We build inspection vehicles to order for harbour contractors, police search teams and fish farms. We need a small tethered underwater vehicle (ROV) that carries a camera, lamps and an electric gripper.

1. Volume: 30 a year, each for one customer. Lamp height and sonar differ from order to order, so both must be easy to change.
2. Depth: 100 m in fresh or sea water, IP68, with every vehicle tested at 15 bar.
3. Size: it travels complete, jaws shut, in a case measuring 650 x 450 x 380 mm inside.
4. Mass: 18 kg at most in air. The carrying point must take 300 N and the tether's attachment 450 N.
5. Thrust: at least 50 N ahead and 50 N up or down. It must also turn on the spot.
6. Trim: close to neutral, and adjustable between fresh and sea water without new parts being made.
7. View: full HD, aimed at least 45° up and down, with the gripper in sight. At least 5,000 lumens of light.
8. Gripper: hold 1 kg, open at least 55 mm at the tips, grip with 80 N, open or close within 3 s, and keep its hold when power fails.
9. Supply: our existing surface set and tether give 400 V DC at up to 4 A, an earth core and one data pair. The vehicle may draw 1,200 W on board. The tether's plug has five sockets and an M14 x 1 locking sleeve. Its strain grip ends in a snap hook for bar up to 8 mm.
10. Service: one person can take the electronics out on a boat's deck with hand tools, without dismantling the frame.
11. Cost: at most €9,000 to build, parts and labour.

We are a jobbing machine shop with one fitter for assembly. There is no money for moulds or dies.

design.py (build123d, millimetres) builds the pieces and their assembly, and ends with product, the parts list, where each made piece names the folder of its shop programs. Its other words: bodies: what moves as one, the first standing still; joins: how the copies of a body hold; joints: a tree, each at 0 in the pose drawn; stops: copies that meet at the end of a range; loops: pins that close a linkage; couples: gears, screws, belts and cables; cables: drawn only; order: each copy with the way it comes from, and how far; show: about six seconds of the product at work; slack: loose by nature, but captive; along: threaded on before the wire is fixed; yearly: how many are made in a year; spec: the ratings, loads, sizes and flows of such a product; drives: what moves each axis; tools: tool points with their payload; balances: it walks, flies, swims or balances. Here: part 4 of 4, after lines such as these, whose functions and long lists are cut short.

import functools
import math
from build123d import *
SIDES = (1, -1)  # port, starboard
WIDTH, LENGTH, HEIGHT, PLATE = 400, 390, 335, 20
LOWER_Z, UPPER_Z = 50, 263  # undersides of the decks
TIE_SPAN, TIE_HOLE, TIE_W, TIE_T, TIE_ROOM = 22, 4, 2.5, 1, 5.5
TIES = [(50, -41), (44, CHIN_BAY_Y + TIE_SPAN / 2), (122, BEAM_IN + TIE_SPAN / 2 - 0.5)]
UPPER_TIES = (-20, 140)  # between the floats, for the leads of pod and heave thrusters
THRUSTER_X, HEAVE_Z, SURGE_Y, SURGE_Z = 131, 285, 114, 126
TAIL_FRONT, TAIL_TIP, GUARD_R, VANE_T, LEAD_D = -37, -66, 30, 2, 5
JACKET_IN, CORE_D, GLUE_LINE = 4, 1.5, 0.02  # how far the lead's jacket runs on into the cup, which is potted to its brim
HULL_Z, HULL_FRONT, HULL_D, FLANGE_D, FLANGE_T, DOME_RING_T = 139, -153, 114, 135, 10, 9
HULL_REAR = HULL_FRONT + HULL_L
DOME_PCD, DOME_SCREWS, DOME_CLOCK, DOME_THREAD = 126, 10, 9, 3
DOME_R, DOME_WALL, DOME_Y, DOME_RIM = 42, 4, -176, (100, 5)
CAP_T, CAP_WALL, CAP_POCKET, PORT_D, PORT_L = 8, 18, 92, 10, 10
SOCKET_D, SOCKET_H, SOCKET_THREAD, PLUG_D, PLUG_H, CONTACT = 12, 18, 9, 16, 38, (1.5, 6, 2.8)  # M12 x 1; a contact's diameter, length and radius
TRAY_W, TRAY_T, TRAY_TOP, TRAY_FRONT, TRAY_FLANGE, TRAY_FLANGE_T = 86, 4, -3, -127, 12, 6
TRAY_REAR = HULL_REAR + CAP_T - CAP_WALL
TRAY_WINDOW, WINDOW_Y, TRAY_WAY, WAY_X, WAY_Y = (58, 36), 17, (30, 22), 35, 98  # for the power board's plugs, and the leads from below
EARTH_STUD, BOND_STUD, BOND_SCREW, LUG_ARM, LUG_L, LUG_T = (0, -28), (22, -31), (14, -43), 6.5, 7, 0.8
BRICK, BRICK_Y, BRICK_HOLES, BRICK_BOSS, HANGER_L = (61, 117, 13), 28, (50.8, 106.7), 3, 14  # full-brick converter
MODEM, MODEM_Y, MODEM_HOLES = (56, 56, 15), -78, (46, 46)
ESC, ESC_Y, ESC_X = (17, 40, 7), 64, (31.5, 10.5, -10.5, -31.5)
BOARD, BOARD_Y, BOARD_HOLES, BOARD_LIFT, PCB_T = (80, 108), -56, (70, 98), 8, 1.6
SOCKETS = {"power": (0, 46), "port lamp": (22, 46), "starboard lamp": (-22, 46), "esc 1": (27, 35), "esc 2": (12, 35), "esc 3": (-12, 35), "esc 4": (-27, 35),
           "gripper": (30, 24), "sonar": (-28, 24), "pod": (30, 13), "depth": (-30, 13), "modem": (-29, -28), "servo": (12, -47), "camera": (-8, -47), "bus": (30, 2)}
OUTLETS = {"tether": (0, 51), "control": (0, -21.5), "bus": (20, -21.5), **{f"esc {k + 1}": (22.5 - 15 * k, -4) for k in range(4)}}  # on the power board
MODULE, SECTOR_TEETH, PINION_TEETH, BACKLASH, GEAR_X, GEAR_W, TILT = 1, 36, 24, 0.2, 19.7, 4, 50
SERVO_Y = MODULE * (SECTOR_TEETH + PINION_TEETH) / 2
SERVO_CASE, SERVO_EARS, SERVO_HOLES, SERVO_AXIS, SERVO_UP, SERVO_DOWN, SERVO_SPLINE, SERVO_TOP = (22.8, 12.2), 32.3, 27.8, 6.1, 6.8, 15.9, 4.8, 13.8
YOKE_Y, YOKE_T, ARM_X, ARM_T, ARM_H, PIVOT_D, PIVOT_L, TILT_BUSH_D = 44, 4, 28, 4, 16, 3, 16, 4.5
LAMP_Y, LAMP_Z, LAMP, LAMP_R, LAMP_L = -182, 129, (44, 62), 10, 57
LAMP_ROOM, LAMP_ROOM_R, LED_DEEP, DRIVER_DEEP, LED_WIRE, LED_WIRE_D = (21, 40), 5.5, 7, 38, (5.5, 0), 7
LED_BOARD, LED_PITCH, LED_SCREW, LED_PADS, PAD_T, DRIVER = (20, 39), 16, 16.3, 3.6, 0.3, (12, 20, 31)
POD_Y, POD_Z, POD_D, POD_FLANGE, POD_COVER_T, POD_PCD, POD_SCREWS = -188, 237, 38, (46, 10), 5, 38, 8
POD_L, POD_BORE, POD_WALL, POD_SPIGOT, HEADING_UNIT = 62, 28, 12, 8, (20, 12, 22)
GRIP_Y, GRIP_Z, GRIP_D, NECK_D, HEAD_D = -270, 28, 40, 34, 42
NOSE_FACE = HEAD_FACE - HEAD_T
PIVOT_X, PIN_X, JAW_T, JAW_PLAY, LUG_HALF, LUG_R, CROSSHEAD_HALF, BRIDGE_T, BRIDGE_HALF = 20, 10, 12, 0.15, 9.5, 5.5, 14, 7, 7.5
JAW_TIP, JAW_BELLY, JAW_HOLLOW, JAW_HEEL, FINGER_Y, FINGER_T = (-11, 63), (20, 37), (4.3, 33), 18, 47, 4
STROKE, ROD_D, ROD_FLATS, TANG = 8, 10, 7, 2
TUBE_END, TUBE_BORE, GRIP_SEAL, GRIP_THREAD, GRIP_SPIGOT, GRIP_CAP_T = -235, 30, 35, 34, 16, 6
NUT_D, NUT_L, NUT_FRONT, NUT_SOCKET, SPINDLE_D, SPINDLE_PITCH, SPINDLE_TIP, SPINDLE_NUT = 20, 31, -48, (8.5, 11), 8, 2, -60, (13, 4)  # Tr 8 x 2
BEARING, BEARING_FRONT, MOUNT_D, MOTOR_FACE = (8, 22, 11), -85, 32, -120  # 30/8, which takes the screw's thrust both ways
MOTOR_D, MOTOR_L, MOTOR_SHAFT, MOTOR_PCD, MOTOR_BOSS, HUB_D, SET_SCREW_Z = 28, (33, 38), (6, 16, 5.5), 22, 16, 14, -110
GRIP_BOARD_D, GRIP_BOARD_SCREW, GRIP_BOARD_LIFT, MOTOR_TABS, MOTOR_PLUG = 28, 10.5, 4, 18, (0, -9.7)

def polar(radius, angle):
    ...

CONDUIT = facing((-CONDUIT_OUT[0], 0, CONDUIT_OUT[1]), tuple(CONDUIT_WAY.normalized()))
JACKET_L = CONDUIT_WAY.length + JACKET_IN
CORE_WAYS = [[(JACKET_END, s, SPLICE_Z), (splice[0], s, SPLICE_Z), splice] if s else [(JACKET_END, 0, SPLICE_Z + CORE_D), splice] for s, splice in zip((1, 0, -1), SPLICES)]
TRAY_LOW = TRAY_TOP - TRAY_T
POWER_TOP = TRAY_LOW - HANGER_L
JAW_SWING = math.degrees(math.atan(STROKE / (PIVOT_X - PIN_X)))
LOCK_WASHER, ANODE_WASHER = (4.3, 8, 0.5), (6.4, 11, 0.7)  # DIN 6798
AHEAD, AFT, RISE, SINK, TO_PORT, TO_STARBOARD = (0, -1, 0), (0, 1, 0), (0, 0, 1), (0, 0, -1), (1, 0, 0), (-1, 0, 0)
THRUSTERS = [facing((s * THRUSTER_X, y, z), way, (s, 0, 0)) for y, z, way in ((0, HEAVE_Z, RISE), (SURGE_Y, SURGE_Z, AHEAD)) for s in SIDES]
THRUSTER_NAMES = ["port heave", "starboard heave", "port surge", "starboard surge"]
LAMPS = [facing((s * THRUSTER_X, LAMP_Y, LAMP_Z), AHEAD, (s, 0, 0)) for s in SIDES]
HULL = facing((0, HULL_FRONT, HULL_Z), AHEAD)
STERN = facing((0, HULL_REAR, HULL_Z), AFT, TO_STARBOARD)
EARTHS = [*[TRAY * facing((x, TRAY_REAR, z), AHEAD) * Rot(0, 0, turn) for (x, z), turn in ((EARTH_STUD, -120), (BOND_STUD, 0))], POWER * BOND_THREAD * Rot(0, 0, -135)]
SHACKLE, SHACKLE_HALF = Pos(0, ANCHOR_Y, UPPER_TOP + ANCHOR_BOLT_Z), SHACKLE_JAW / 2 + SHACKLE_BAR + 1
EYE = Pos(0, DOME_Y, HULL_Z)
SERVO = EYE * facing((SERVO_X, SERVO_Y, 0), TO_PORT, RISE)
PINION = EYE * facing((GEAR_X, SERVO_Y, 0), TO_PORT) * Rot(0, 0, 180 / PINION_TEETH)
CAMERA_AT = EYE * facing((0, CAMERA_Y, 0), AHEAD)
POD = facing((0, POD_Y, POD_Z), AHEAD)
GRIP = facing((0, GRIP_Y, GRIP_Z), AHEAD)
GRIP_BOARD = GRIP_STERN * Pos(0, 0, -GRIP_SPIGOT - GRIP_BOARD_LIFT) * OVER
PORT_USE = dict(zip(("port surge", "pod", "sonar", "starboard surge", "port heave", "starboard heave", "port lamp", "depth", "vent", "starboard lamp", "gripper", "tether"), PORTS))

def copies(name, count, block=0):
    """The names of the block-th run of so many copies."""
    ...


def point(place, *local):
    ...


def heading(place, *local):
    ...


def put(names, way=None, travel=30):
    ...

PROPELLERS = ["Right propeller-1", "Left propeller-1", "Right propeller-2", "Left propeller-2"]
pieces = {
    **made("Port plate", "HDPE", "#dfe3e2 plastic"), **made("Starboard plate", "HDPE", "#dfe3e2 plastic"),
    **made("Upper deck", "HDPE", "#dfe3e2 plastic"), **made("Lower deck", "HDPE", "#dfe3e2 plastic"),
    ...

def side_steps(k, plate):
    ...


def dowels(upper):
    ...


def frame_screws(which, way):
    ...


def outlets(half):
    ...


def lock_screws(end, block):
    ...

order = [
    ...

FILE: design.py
    {"group": "electronics", "steps": [
        put("Rear cap-1"), put(copies("Hull seal", 2, 1), AHEAD), put("Contact ring-2", AHEAD), put([*outlets("socket"), "Tether socket-1", "Sonar socket-1", "Depth sensor-1", "Vent plug-1"], AFT),
        *[put(copies(f"Earth {name}", 2), AHEAD) for name in ("washer", "lug", "screw")], put("@tray", AHEAD), put(copies("Tray screw", 3), AHEAD),
        put(["Modem-1", *copies("Hanger sleeve", 2)], SINK), put("@converter", SINK, 45), put(copies("Module screw", 4) + copies("Hanger screw", 2), RISE, 45), put(copies("Thruster controller", 4), RISE),
        put(copies("Standoff", 4), RISE), put("Control board-1", RISE), put(copies("Board screw", 4), RISE), put("@tilt", AHEAD), put(copies("Yoke screw", 2), RISE)]},
    {"group": "dome", "steps": [put("Front flange-1"), put(copies("Hull seal", 2), AFT), put("Contact ring-1", AFT), put("Dome seal-1", AHEAD), put("Dome-1", AHEAD), put("Dome ring-1", AHEAD, 60), put(copies("Dome screw", DOME_SCREWS), AHEAD)]},
    {"group": "hull", "steps": [put("Hull tube-1"), put("Hull saddle-1", AFT, 150), put("Hull saddle-2", AFT, 50), put(copies("Pinch bolt", 2), TO_PORT, 45), put(copies("Pinch nut", 2), TO_STARBOARD),
                                put("@dome", AHEAD), *lock_screws(HULL, 0), put("@electronics", AFT, 330), *lock_screws(STERN, 1),
                                put(copies("Inner keel seal", 2) + copies("Outer keel seal", 2), SINK, 10), put(copies("Keel screw", 2), SINK),
                                *[put(copies(name, 2), AFT) for name in ("Anode", "Anode washer", "Anode screw")]]},
    {"group": "lower deck", "steps": [
        put("Lower deck-1"), put(dowels(False), RISE), put(copies("Deck insert", 4), SINK), put(copies("Ballast disc", 4), RISE), put(copies("Disc bolt", 2) + copies("Ballast bolt", 2), RISE, 70),
        put(copies("Disc washer", 2) + copies("Ballast plate", 2), SINK, 45), put(copies("Disc nut", 2) + copies("Ballast nut", 2), SINK, 45),
        put("@gripper", SINK), put(copies("Gripper plate screw", 4), SINK),
        put("@hull", RISE), put(copies("Saddle nut", 2), TO_PORT), put(copies("Saddle nut", 2, 1), TO_STARBOARD), put(copies("Saddle washer", 4), SINK, 10), put(copies("Saddle bolt", 4), SINK, 45)]},
    *[{"group": name.lower(), "steps": [put(f"{name}-1"), put(copies("Float insert", 4, k), SINK)]} for k, name in enumerate(("Port float", "Starboard float"))],
    {"group": "upper deck", "steps": [
        put("Upper deck-1"), put(dowels(True), SINK), put(["Handle-1", "Tether anchor-1"], RISE), put(copies("Handle washer", 2) + copies("Anchor washer", 2), SINK, 10),
        put(copies("Handle screw", 2) + copies("Anchor screw", 2), SINK, 40),
        put("Shackle-1", RISE), put("Tether bolt-1", TO_STARBOARD, 45), put("Tether nut-1", TO_PORT), put("@pod", SINK), put(copies("Pod washer", 2), RISE, 10), put(copies("Pod bolt", 2), RISE, 40), put(copies("Pod nut", 2), SINK),
        put("@port float", RISE), put("@starboard float", RISE), put(copies("Float washer", 8), SINK, 10), put(copies("Float screw", 8), SINK, 40)]},
    side_steps(0, "Port plate"), side_steps(1, "Starboard plate"),
    put("@port plate"), put("@lower deck", TO_STARBOARD, 120), *frame_screws(slice(4, 10), TO_PORT), put("@upper deck", TO_STARBOARD, 120), *frame_screws(slice(0, 4), TO_PORT),
    put("@starboard plate", TO_STARBOARD, 120), *frame_screws(slice(10, 20), TO_STARBOARD), put([*outlets("plug"), "Tether blank-1"], AFT), {"put": copies("Cable tie", 8), "in_place": "tied"},
]

# Supply rails
#   400 V DC, 4 A: surface box, tether, tether socket, power board (5 A fuse, clamp, 24 uF at 800 V and its bleeders), converter.
#   The tether's pull goes into the shackle; its slack tail runs aft between the floats and through the deck's keyhole, and its plug is locked on the inlet by ten turns of its sleeve.
#   The box holds the main fuse, the insulation monitor and the stop button, which cuts this rail and so every drive. Box and tether are left out: the wiring ends at the tether socket
#   Earth: the tether's core ends on a stud of its own in the rear cap. A wire joins the cap to the heat saddle, which the keel screws draw onto the tube's bare bore; contact rings join
#   the tube to flange and cap, and the tray is screwed to the cap's bare floor. Each lug lies on a serrated washer on bare metal, and all these contacts are inside the seals.
#   The same bonds lead the anodes' current to tube and flange; a galvanic isolator in the box's earth keeps the ship from drawing on them.
#   24 V, 50 A: converter to the power board, which feeds the four thruster controllers (a 15 A fuse and a 1.5 mm2 pair each, 10.5 A peak) and the control board (10 A fuse, 5 A).
#   All peaks together are 47 A. The controller reads the converter's current and temperature, and eases the thrusters at 48 A or 85 C.
#   The control board has a 2 A fuse for each lamp, the gripper, the sonar socket and its own rails, which a diode and a capacitor hold up while another fuse clears.
#   12 V, 2 A: control board to camera and modem.  5 V, 2 A: control board to its controller, the servo, the depth sensor and, by a 250 mA fuse, the heading unit.
#   Heat: at 1200 W the converter loses 77 W, through the heat saddle and the tube's wall at 0.15 K/W. The tray leads the thruster controllers' 16 W to the rear cap.
# Drives and sensors
#   Thruster motors: each its own sensorless controller by a three-core lead and plug, spliced to the stator's tails in the potting; pulses from the control board. No brake, no encoder.
#   Gripper motor: bridge on the gripper board, limited to 1.36 A, by two wires and a plug; 24 V, open and shut come by the gripper's lead. The screw locks itself.
#   A shunt on the control board reads its current. After 0.1 s of starting, the controller cuts off at 1.15 A when it shuts (1.2 N m); when it opens, it allows the full 1.36 A for 0.3 s
#   to break free, and then cuts off at 0.6 A. After a cut-off it obeys only the other direction.
#   Tilt servo: its own driver and potentiometer; 5 V and pulses from the control board.
#   Emitters: two in series on each LED board, at 2.1 A from the lamp's driver, which folds back when the lamp is out of the water; 24 V and dimming come by the lamp's lead.
#   Depth sensor, heading unit and converter: I2C of the control board. Camera and sonar: Ethernet through the control board to the modem, and so to the tether's data pair.

def lead(d, *corners, finish="black rubber", starts_on="frame"):
    """A cable along straight runs, with bends of three and a half diameters' radius."""
    stations, radius = [Vector(c) for c in corners], 3.5 * d
    ways = [(b - a).normalized() for a, b in zip(stations, stations[1:])]
    marks = [(stations[0], ways[0])]
    for corner, before, after in zip(stations[1:], ways, ways[1:]):
        half = math.radians(before.get_angle(after)) / 2
        reach, sag = radius * math.tan(half), radius / math.cos(half) - radius
        marks += [(corner - before * reach, before), (corner + (after - before).normalized() * sag, (before + after).normalized()), (corner + after * reach, after)]
    marks.append((stations[-1], ways[-1]))
    marks = [mark for mark, last in zip(marks, [None, *marks]) if not last or (mark[0] - last[0]).length > 0.5]
    return {"d": d, "finish": finish, "through": [[starts_on if k == 0 else "frame", [round(v, 2) for v in at], [round(v, 3) for v in way]] for k, (at, way) in enumerate(marks)]}


def inside(*corners):
    """Places in the hull, with heights from its axis."""
    return [(x, y, HULL_Z + z) for x, y, z in corners]


def into_plug(use, aft):
    x, z = PORT_USE[use]
    return inside((x, aft, z), (x, CAP_FACE + SOCKET_H + 7, z))


def from_port(use, ahead):
    x, z = PORT_USE[use]
    return inside((x, HULL_REAR if use == "depth" else CAP_FACE, z), (x, ahead, z))


def from_outlet(name, high, aside=0):
    x, y = OUTLETS[name]
    return inside((x + aside, BRICK_Y + y, POWER_TOP), (x + aside, BRICK_Y + y, high))


def onto_socket(name, high, aside=0):
    x, y = SOCKETS[name]
    return inside((x + aside, BOARD_Y + y, high), (x + aside, BOARD_Y + y, TRAY_TOP + BOARD_LIFT + PCB_T))


def onto_controller(x, y, high):
    return inside((x, y, high), (x, y, TRAY_TOP + ESC[2]))


def motor_wire(side):
    """Slack turns, so that the wire is plugged in while the cap is still outside the tube."""
    low, high = TUBE_END + GRIP_SPIGOT + GRIP_BOARD_LIFT + PCB_T, MOTOR_FACE - sum(MOTOR_L) - 3
    r, last, count = {1: (12.4, 30, 11), -1: (11, 210, 16)}[side]
    coil = [((*polar(r, last - 40 * k), high - (high - low - 9) * k / count), (*polar(1, last + 90 - 40 * k), 0)) for k in range(count, -1, -1)]
    marks = [((MOTOR_PLUG[0] + side, MOTOR_PLUG[1], low), (0, 0, 1)), *coil, ((side * 1.25, side * MOTOR_TABS / 2, high), (-side, 0, 0))]
    return {"d": 1.1, "finish": POLES[side], "through": [["frame", point(GRIP, *at), heading(GRIP, *way)] for at, way in marks]}


def from_thruster(place):
    """From the jacket's end in the potting through the conduit, and straight on to its first bend outside."""
    return [point(place * CONDUIT, 0, 0, z) for z in (-JACKET_L, 19.5)]


LOOP_Y, UNDER_DECK, UNDER_TOP = 196, LOWER_Z - TIE_ROOM / 2, UPPER_Z - TIE_ROOM / 2
ESC_FRONT, ESC_REAR, INLET_Y, INLET_X = ESC_Y - ESC[1] / 2, ESC_Y + ESC[1] / 2, BRICK_Y + OUTLETS["tether"][1], 3
POLES, EARTHED = dict(zip(SIDES, ("red plastic", "black plastic"))), "green and yellow plastic"
TETHER_X, TETHER_Z = PORT_USE["tether"]
CAP_FACE = HULL_REAR + CAP_T
BARRELS = [[point(at, 0, LUG_ARM, LOCK_WASHER[2] + LUG_L + out) for out in (0, 7)] for at in EARTHS]  # each lug's mouth, and a place before it

cables = [
    *[lead(LEAD_D, *from_thruster(THRUSTERS[k]), (s * 64.5, 0, 238), (s * 6, UPPER_TIES[1] - 18, UNDER_TOP), (s * 6, LOOP_Y, UNDER_TOP), *into_plug(THRUSTER_NAMES[k], LOOP_Y)) for k, s in enumerate(SIDES)],
    *[lead(LEAD_D, *from_thruster(THRUSTERS[k]), (s * 64.5, LOOP_Y, SURGE_Z), *into_plug(THRUSTER_NAMES[k], LOOP_Y)) for k, s in enumerate(SIDES, 2)],
    *[lead(CORE_D, *[point(t, *corner) for corner in corners], finish=f"{colour} plastic") for t in THRUSTERS for corners, colour in zip(CORE_WAYS, ("blue", "green", "white"))],
    *[lead(LEAD_D, point(at, 0, 0, DRIVER_DEEP - LAMP_L - DRIVER[2]), (s * THRUSTER_X, -84, LAMP_Z), (s * 174, -56, 120), (s * 125, TIES[0][1], UNDER_DECK), (s * 24, TIES[0][1], UNDER_DECK),
           (s * 24, LOOP_Y, UNDER_DECK), *into_plug(name, LOOP_Y)) for s, at, name in zip(SIDES, LAMPS, ("port lamp", "starboard lamp"))],
    lead(LEAD_D, point(GRIP_BOARD), (0, 0, GRIP_Z), (14, 24, GRIP_Z), (14, 80, UNDER_DECK), (11, LOOP_Y, UNDER_DECK), *into_plug("gripper", LOOP_Y)),
    lead(LEAD_D, point(POD, 0, 0, -POD_SPIGOT - HEADING_UNIT[2]), (0, -78, POD_Z), (0, UPPER_TIES[0] - 22, UNDER_TOP), (0, 5, UNDER_TOP), (0, 32, 249), (0, 98, 249),
         (0, UPPER_TIES[1] - 16, UNDER_TOP), (0, LOOP_Y + 12, UNDER_TOP), *into_plug("pod", LOOP_Y + 12)),

    *[lead(3.8, *from_port(name, ESC_REAR - 6), *inside((PORT_USE[name][0], ESC_REAR - 6, TRAY_TOP + ESC[2]))) for name in THRUSTER_NAMES],
    *[lead(3, *from_port(name, TRAY_REAR - 4), *inside((s * WAY_X, WAY_Y, PORT_USE[name][1]), (s * WAY_X, WAY_Y, 29)), *onto_socket(name, 29), finish="grey plastic")
      for s, name in zip(SIDES, ("port lamp", "starboard lamp"))],
    lead(3, *from_port("gripper", WAY_Y + 6), *inside((-1, WAY_Y + 6, 25)), *onto_socket("gripper", 25), finish="grey plastic"),
    lead(2.5, *from_port("depth", WAY_Y + 1), *inside((4, WAY_Y + 1, 20)), *onto_socket("depth", 20), finish="grey plastic"),
    *[lead(3, *from_port(name, TRAY_REAR - 8), *inside((s * 19, 75, 30), (s * 19, 10, 33)), *onto_socket(name, 33), finish="grey plastic") for s, name in zip(SIDES, ("pod", "sonar"))],
    *[lead(2, *inside((TETHER_X + s * 2.2, CAP_FACE, TETHER_Z + 0.4), (TETHER_X + s * 2.2, 108, TETHER_Z + 0.4), (s * INLET_X, 102, POWER_TOP + 4.5), (s * INLET_X, INLET_Y + 10, POWER_TOP + 2.5),
                      (s * INLET_X, INLET_Y, POWER_TOP + 1)), finish=POLES[s]) for s in SIDES],
    lead(2, *inside((TETHER_X, CAP_FACE, TETHER_Z + 2), (TETHER_X, BARRELS[0][1][1], TETHER_Z + 2)), *BARRELS[0][::-1], finish=EARTHED),
    lead(1.8, *BARRELS[1], *BARRELS[2][::-1], finish=EARTHED),
    lead(2.5, *inside((TETHER_X, CAP_FACE, TETHER_Z - 1.8), (TETHER_X, 103, TETHER_Z - 1.8), (-38, 94, -26), (-38, -38, -26), (TETHER_X, MODEM_Y + 16, -33), (TETHER_X, MODEM_Y + 16, TRAY_LOW - MODEM[2])),
         finish="blue plastic"),
    *[lead(2.5, *from_outlet(f"esc {k + 1}", 14, s * 2.5), *onto_controller(x + s * 4, ESC_FRONT + 12, 14), finish=POLES[s]) for s in SIDES for k, x in enumerate(ESC_X)],
    *[lead(2.5, *from_outlet("control", 20, s * 2), *onto_socket("power", 20, s * 2), finish=POLES[s]) for s in SIDES],
    lead(2.5, *from_outlet("bus", 22), *onto_socket("bus", 22), finish="grey plastic"),
    *[lead(1.6, *onto_socket(f"esc {k + 1}", 18)[::-1], *onto_controller(x, ESC_FRONT + 4, 17), finish="white plastic") for k, x in enumerate(ESC_X)],
    lead(2.5, *inside((-MODEM[0] / 2, MODEM_Y - 6, -16), (-47, MODEM_Y - 6, -16), (-47, MODEM_Y - 6, 18)), *onto_socket("modem", 18), finish="blue plastic"),
    *[lead(1.1, point(SERVO, 3, 1.2 * k, -SERVO_DOWN), *inside((-16, DOME_Y + SERVO_Y - 1.2 * k, 3), (-16, DOME_Y + SERVO_Y - 1.2 * k, 24), (10 + 2 * k, DOME_Y + YOKE_Y + 6, 24)),
           *onto_socket("servo", 24, 2 * k), finish=f"{colour} plastic") for k, colour in enumerate(("black", "red", "orange"), -1)],
    lead(2, point(CAMERA_AT, 0, 0, -4), *inside((0, DOME_Y + 17, 0), (-6, DOME_Y + 21, 29), (-8, DOME_Y + YOKE_Y + 6, 29)), *onto_socket("camera", 29), starts_on="cradle"),
    *[lead(1.1, *[point(at, x, s * LED_PADS / 2, z) for x, z in ((DRIVER[0] - LAMP_ROOM[0] / 2, -34), (LED_WIRE[0], -34), (LED_WIRE[0], PAD_T - LED_DEEP))], finish=POLES[s]) for at in LAMPS for s in SIDES],
    *[motor_wire(s) for s in SIDES],
]


SCREW_TURNS = 360 * STROKE / SPINDLE_PITCH
TIP_LEVER = 67  # from a pivot to where the tips meet

product = {
    "name": "Micro observation ROV with gripper",
    "yearly": 30,
    "pieces": pieces,
    "bodies": {
        "frame": ["Lower deck-1"],
        **{f"{name} rotor": [f"Magnet ring-{k + 1}", f"Rotor cap-{k + 1}", f"Thruster shaft-{k + 1}", f"Shaft collar-{k + 1}", f"Collar screw-{k + 1}", PROPELLERS[k], *copies("Propeller screw", 2, k)]
           for k, name in enumerate(THRUSTER_NAMES)},
        "cradle": ["Camera cradle-1", "Camera-1", *copies("Camera screw", 4), *copies("Tilt pin", 2)],
        "pinion": ["Servo output-1", "Tilt pinion-1", "Pinion screw-1"],
        "spindle": ["Gear motor shaft-1", "Spindle-1", "Spindle screw-1", "Bearing inner ring-1", "Spindle nut-1"],
        "rod": ["Drive nut-1", "Push rod-1", "Nut pin-1", "Crosshead-1", "Crosshead screw-1", *copies("Jaw pin", 2)],
        "fork jaw": ["Fork jaw-1"], "finger jaw": ["Finger jaw-1"], "shackle": ["Shackle-1", "Tether bolt-1", "Tether nut-1"]},
    "joins": [
        *[join for k in range(4) for join in (
            [f"Stator-{k + 1}", f"Thruster base-{k + 1}", "glue"], [f"Lead potting-{k + 1}", f"Thruster base-{k + 1}", "glue"],
            [f"Magnet ring-{k + 1}", f"Rotor cap-{k + 1}", "glue"], [f"Thruster shaft-{k + 1}", f"Rotor cap-{k + 1}", "press"],
            *[[bush, f"Thruster base-{k + 1}", "press"] for bush in copies("Thruster bush", 2, k)], *[[insert, f"Duct-{k + 1}", "glue"] for insert in copies("Duct insert", 4, k)],
            [f"Thruster controller-{k + 1}", "Tray-1", "glue"])],
        *[[insert, name, "glue"] for k, name in enumerate(("Port float-1", "Starboard float-1")) for insert in copies("Float insert", 4, k)],
        *[[tie, "Lower deck-1" if k < 2 * len(TIES) else "Upper deck-1", "tie"] for k, tie in enumerate(copies("Cable tie", 8))],
        *[[dowel, deck, "press"] for upper, deck in ((True, "Upper deck-1"), (False, "Lower deck-1")) for dowel in dowels(upper)],
        *[join for k in (0, 1) for join in (
            [f"Hull saddle-{k + 1}", "Hull tube-1", "clamp"], [f"Gripper clamp-{k + 1}", "Gripper tube-1", "clamp"],
            [f"LED driver-{k + 1}", f"Lamp body-{k + 1}", "glue"], *[[led, f"LED board-{k + 1}", "solder"] for led in copies("Emitter", 2, k)],
            [f"Tilt bush-{k + 1}", "Camera yoke-1", "press"], [f"Tilt pin-{k + 1}", "Camera cradle-1", "glue"], [f"Jaw pin-{k + 1}", "Crosshead-1", "press"])],
        ["Tilt pinion-1", "Servo output-1", "press"],  # the servo's spline cuts into the acetal, and is drawn plain
        ["Heading unit-1", "Pod cover-1", "glue"], ["Hose clamp-1", "Pod body-1", "clamp"], ["Hose clamp-1", "Pod bracket-1", "clamp"],
        ["Converter-1", "Power board-1", "solder"], ["Insulator-1", "Tray-1", "glue"], ["Rod bush-1", "Gripper head-1", "press"],
        ["Nut pin-1", "Drive nut-1", "press"], ["Nut pin-1", "Push rod-1", "press"], ["Mount pin-1", "Gripper nose-1", "press"]],
    "joints": [
        *[{"name": name, "type": "hinge", "on": "frame", "moves": f"{name} rotor", "at": point(t), "axis": heading(t, 0, 0, 1)} for name, t in zip(THRUSTER_NAMES, THRUSTERS)],
        {"name": "camera tilt", "type": "hinge", "on": "frame", "moves": "cradle", "at": point(EYE), "axis": TO_PORT, "range": [-TILT, TILT]},
        {"name": "tilt servo", "type": "hinge", "on": "frame", "moves": "pinion", "at": point(PINION), "axis": TO_PORT},
        {"name": "gripper screw", "type": "hinge", "on": "frame", "moves": "spindle", "at": point(GRIP, 0, 0, BEARING_FRONT), "axis": AFT, "range": [0, SCREW_TURNS]},
        {"name": "gripper rod", "type": "slide", "on": "frame", "moves": "rod", "at": point(GRIP, 0, 0, NOSE_FACE), "axis": AHEAD, "range": [0, STROKE]},
        *[{"name": jaw, "type": "hinge", "on": "frame", "moves": jaw, "at": [s * PIVOT_X, GRIP_Y, GRIP_Z], "axis": [0, 0, s]} for s, jaw in zip(SIDES, ("fork jaw", "finger jaw"))],
        {"name": "shackle", "type": "hinge", "on": "frame", "moves": "shackle", "at": point(SHACKLE), "axis": TO_PORT, "slack": True}],
    "stops": [{"joint": "gripper rod", "at": 0, "between": ["Crosshead-1", "Gripper head-1"]}, {"joint": "gripper rod", "at": STROKE, "between": ["Drive nut-1", "Gripper nose-1"]}],
    "loops": [{"type": "slot", "between": [jaw, "rod"], "at": [s * PIN_X, GRIP_Y, GRIP_Z], "axis": RISE, "along": TO_PORT} for s, jaw in zip(SIDES, ("fork jaw", "finger jaw"))],
    "couples": [
        {"follows": "tilt servo", "drive": "camera tilt", "ratio": -SECTOR_TEETH / PINION_TEETH, "between": ["Tilt pinion-1", "Camera cradle-1"]},
        {"follows": "gripper rod", "drive": "gripper screw", "ratio": SPINDLE_PITCH / 360, "between": ["Drive nut-1", "Spindle-1"]}],
    "drives": [
        *[{"joint": name, "by": [f"Stator-{k + 1}", f"Magnet ring-{k + 1}"], "rated": 0.4, "peak": 0.5, "speed": 18600} for k, name in enumerate(THRUSTER_NAMES)],
        {"joint": "camera tilt", "by": ["Servo case-1", "Servo output-1"], "rated": 0.08, "peak": 0.25, "speed": 60},
        {"joint": "gripper screw", "by": ["Gear motor-1", "Gear motor shaft-1"], "rated": 0.35, "peak": 1.4, "speed": 690}],
    "tools": [{"on": "Fork jaw-1", "at": [0, GRIP_Y - JAW_HOLLOW[1], GRIP_Z], "payload_kg": 1}],
    "balances": True,  # it swims, trimmed level and 0.11 kgf light in fresh water
    "cables": cables,
    "order": order,
    "show": [
        {"light": True, "seconds": 0.4},
        {"move": {"port heave": 1080, "starboard heave": -1080, "camera tilt": -30}, "seconds": 1},
        {"move": {"port surge": 1440, "starboard surge": -1440, "camera tilt": 45, "gripper screw": SCREW_TURNS}, "seconds": 2.1},
        {"move": {"gripper screw": 0}, "seconds": 2.1},
        {"move": {"port heave": 0, "starboard heave": 0, "port surge": 0, "starboard surge": 0, "camera tilt": 0}, "seconds": 1}],
    "spec": {"grams": 15000, "size": [WIDTH, None, 340], "volts": 400, "watts": 1200, "ip": 68,
             "work": [{"drive": "gripper screw", "by": "motor", "out": "fork jaw", "travel": round(JAW_SWING), "newtons": 97 * TIP_LEVER, "rated": 1200}],
             "loads": [{"on": "Handle-1", "newtons": 300, "way": RISE}, {"on": "Tether bolt-1", "newtons": 450, "way": RISE}, {"on": "Gripper head-1", "newtons": 60, "way": SINK}]},
}
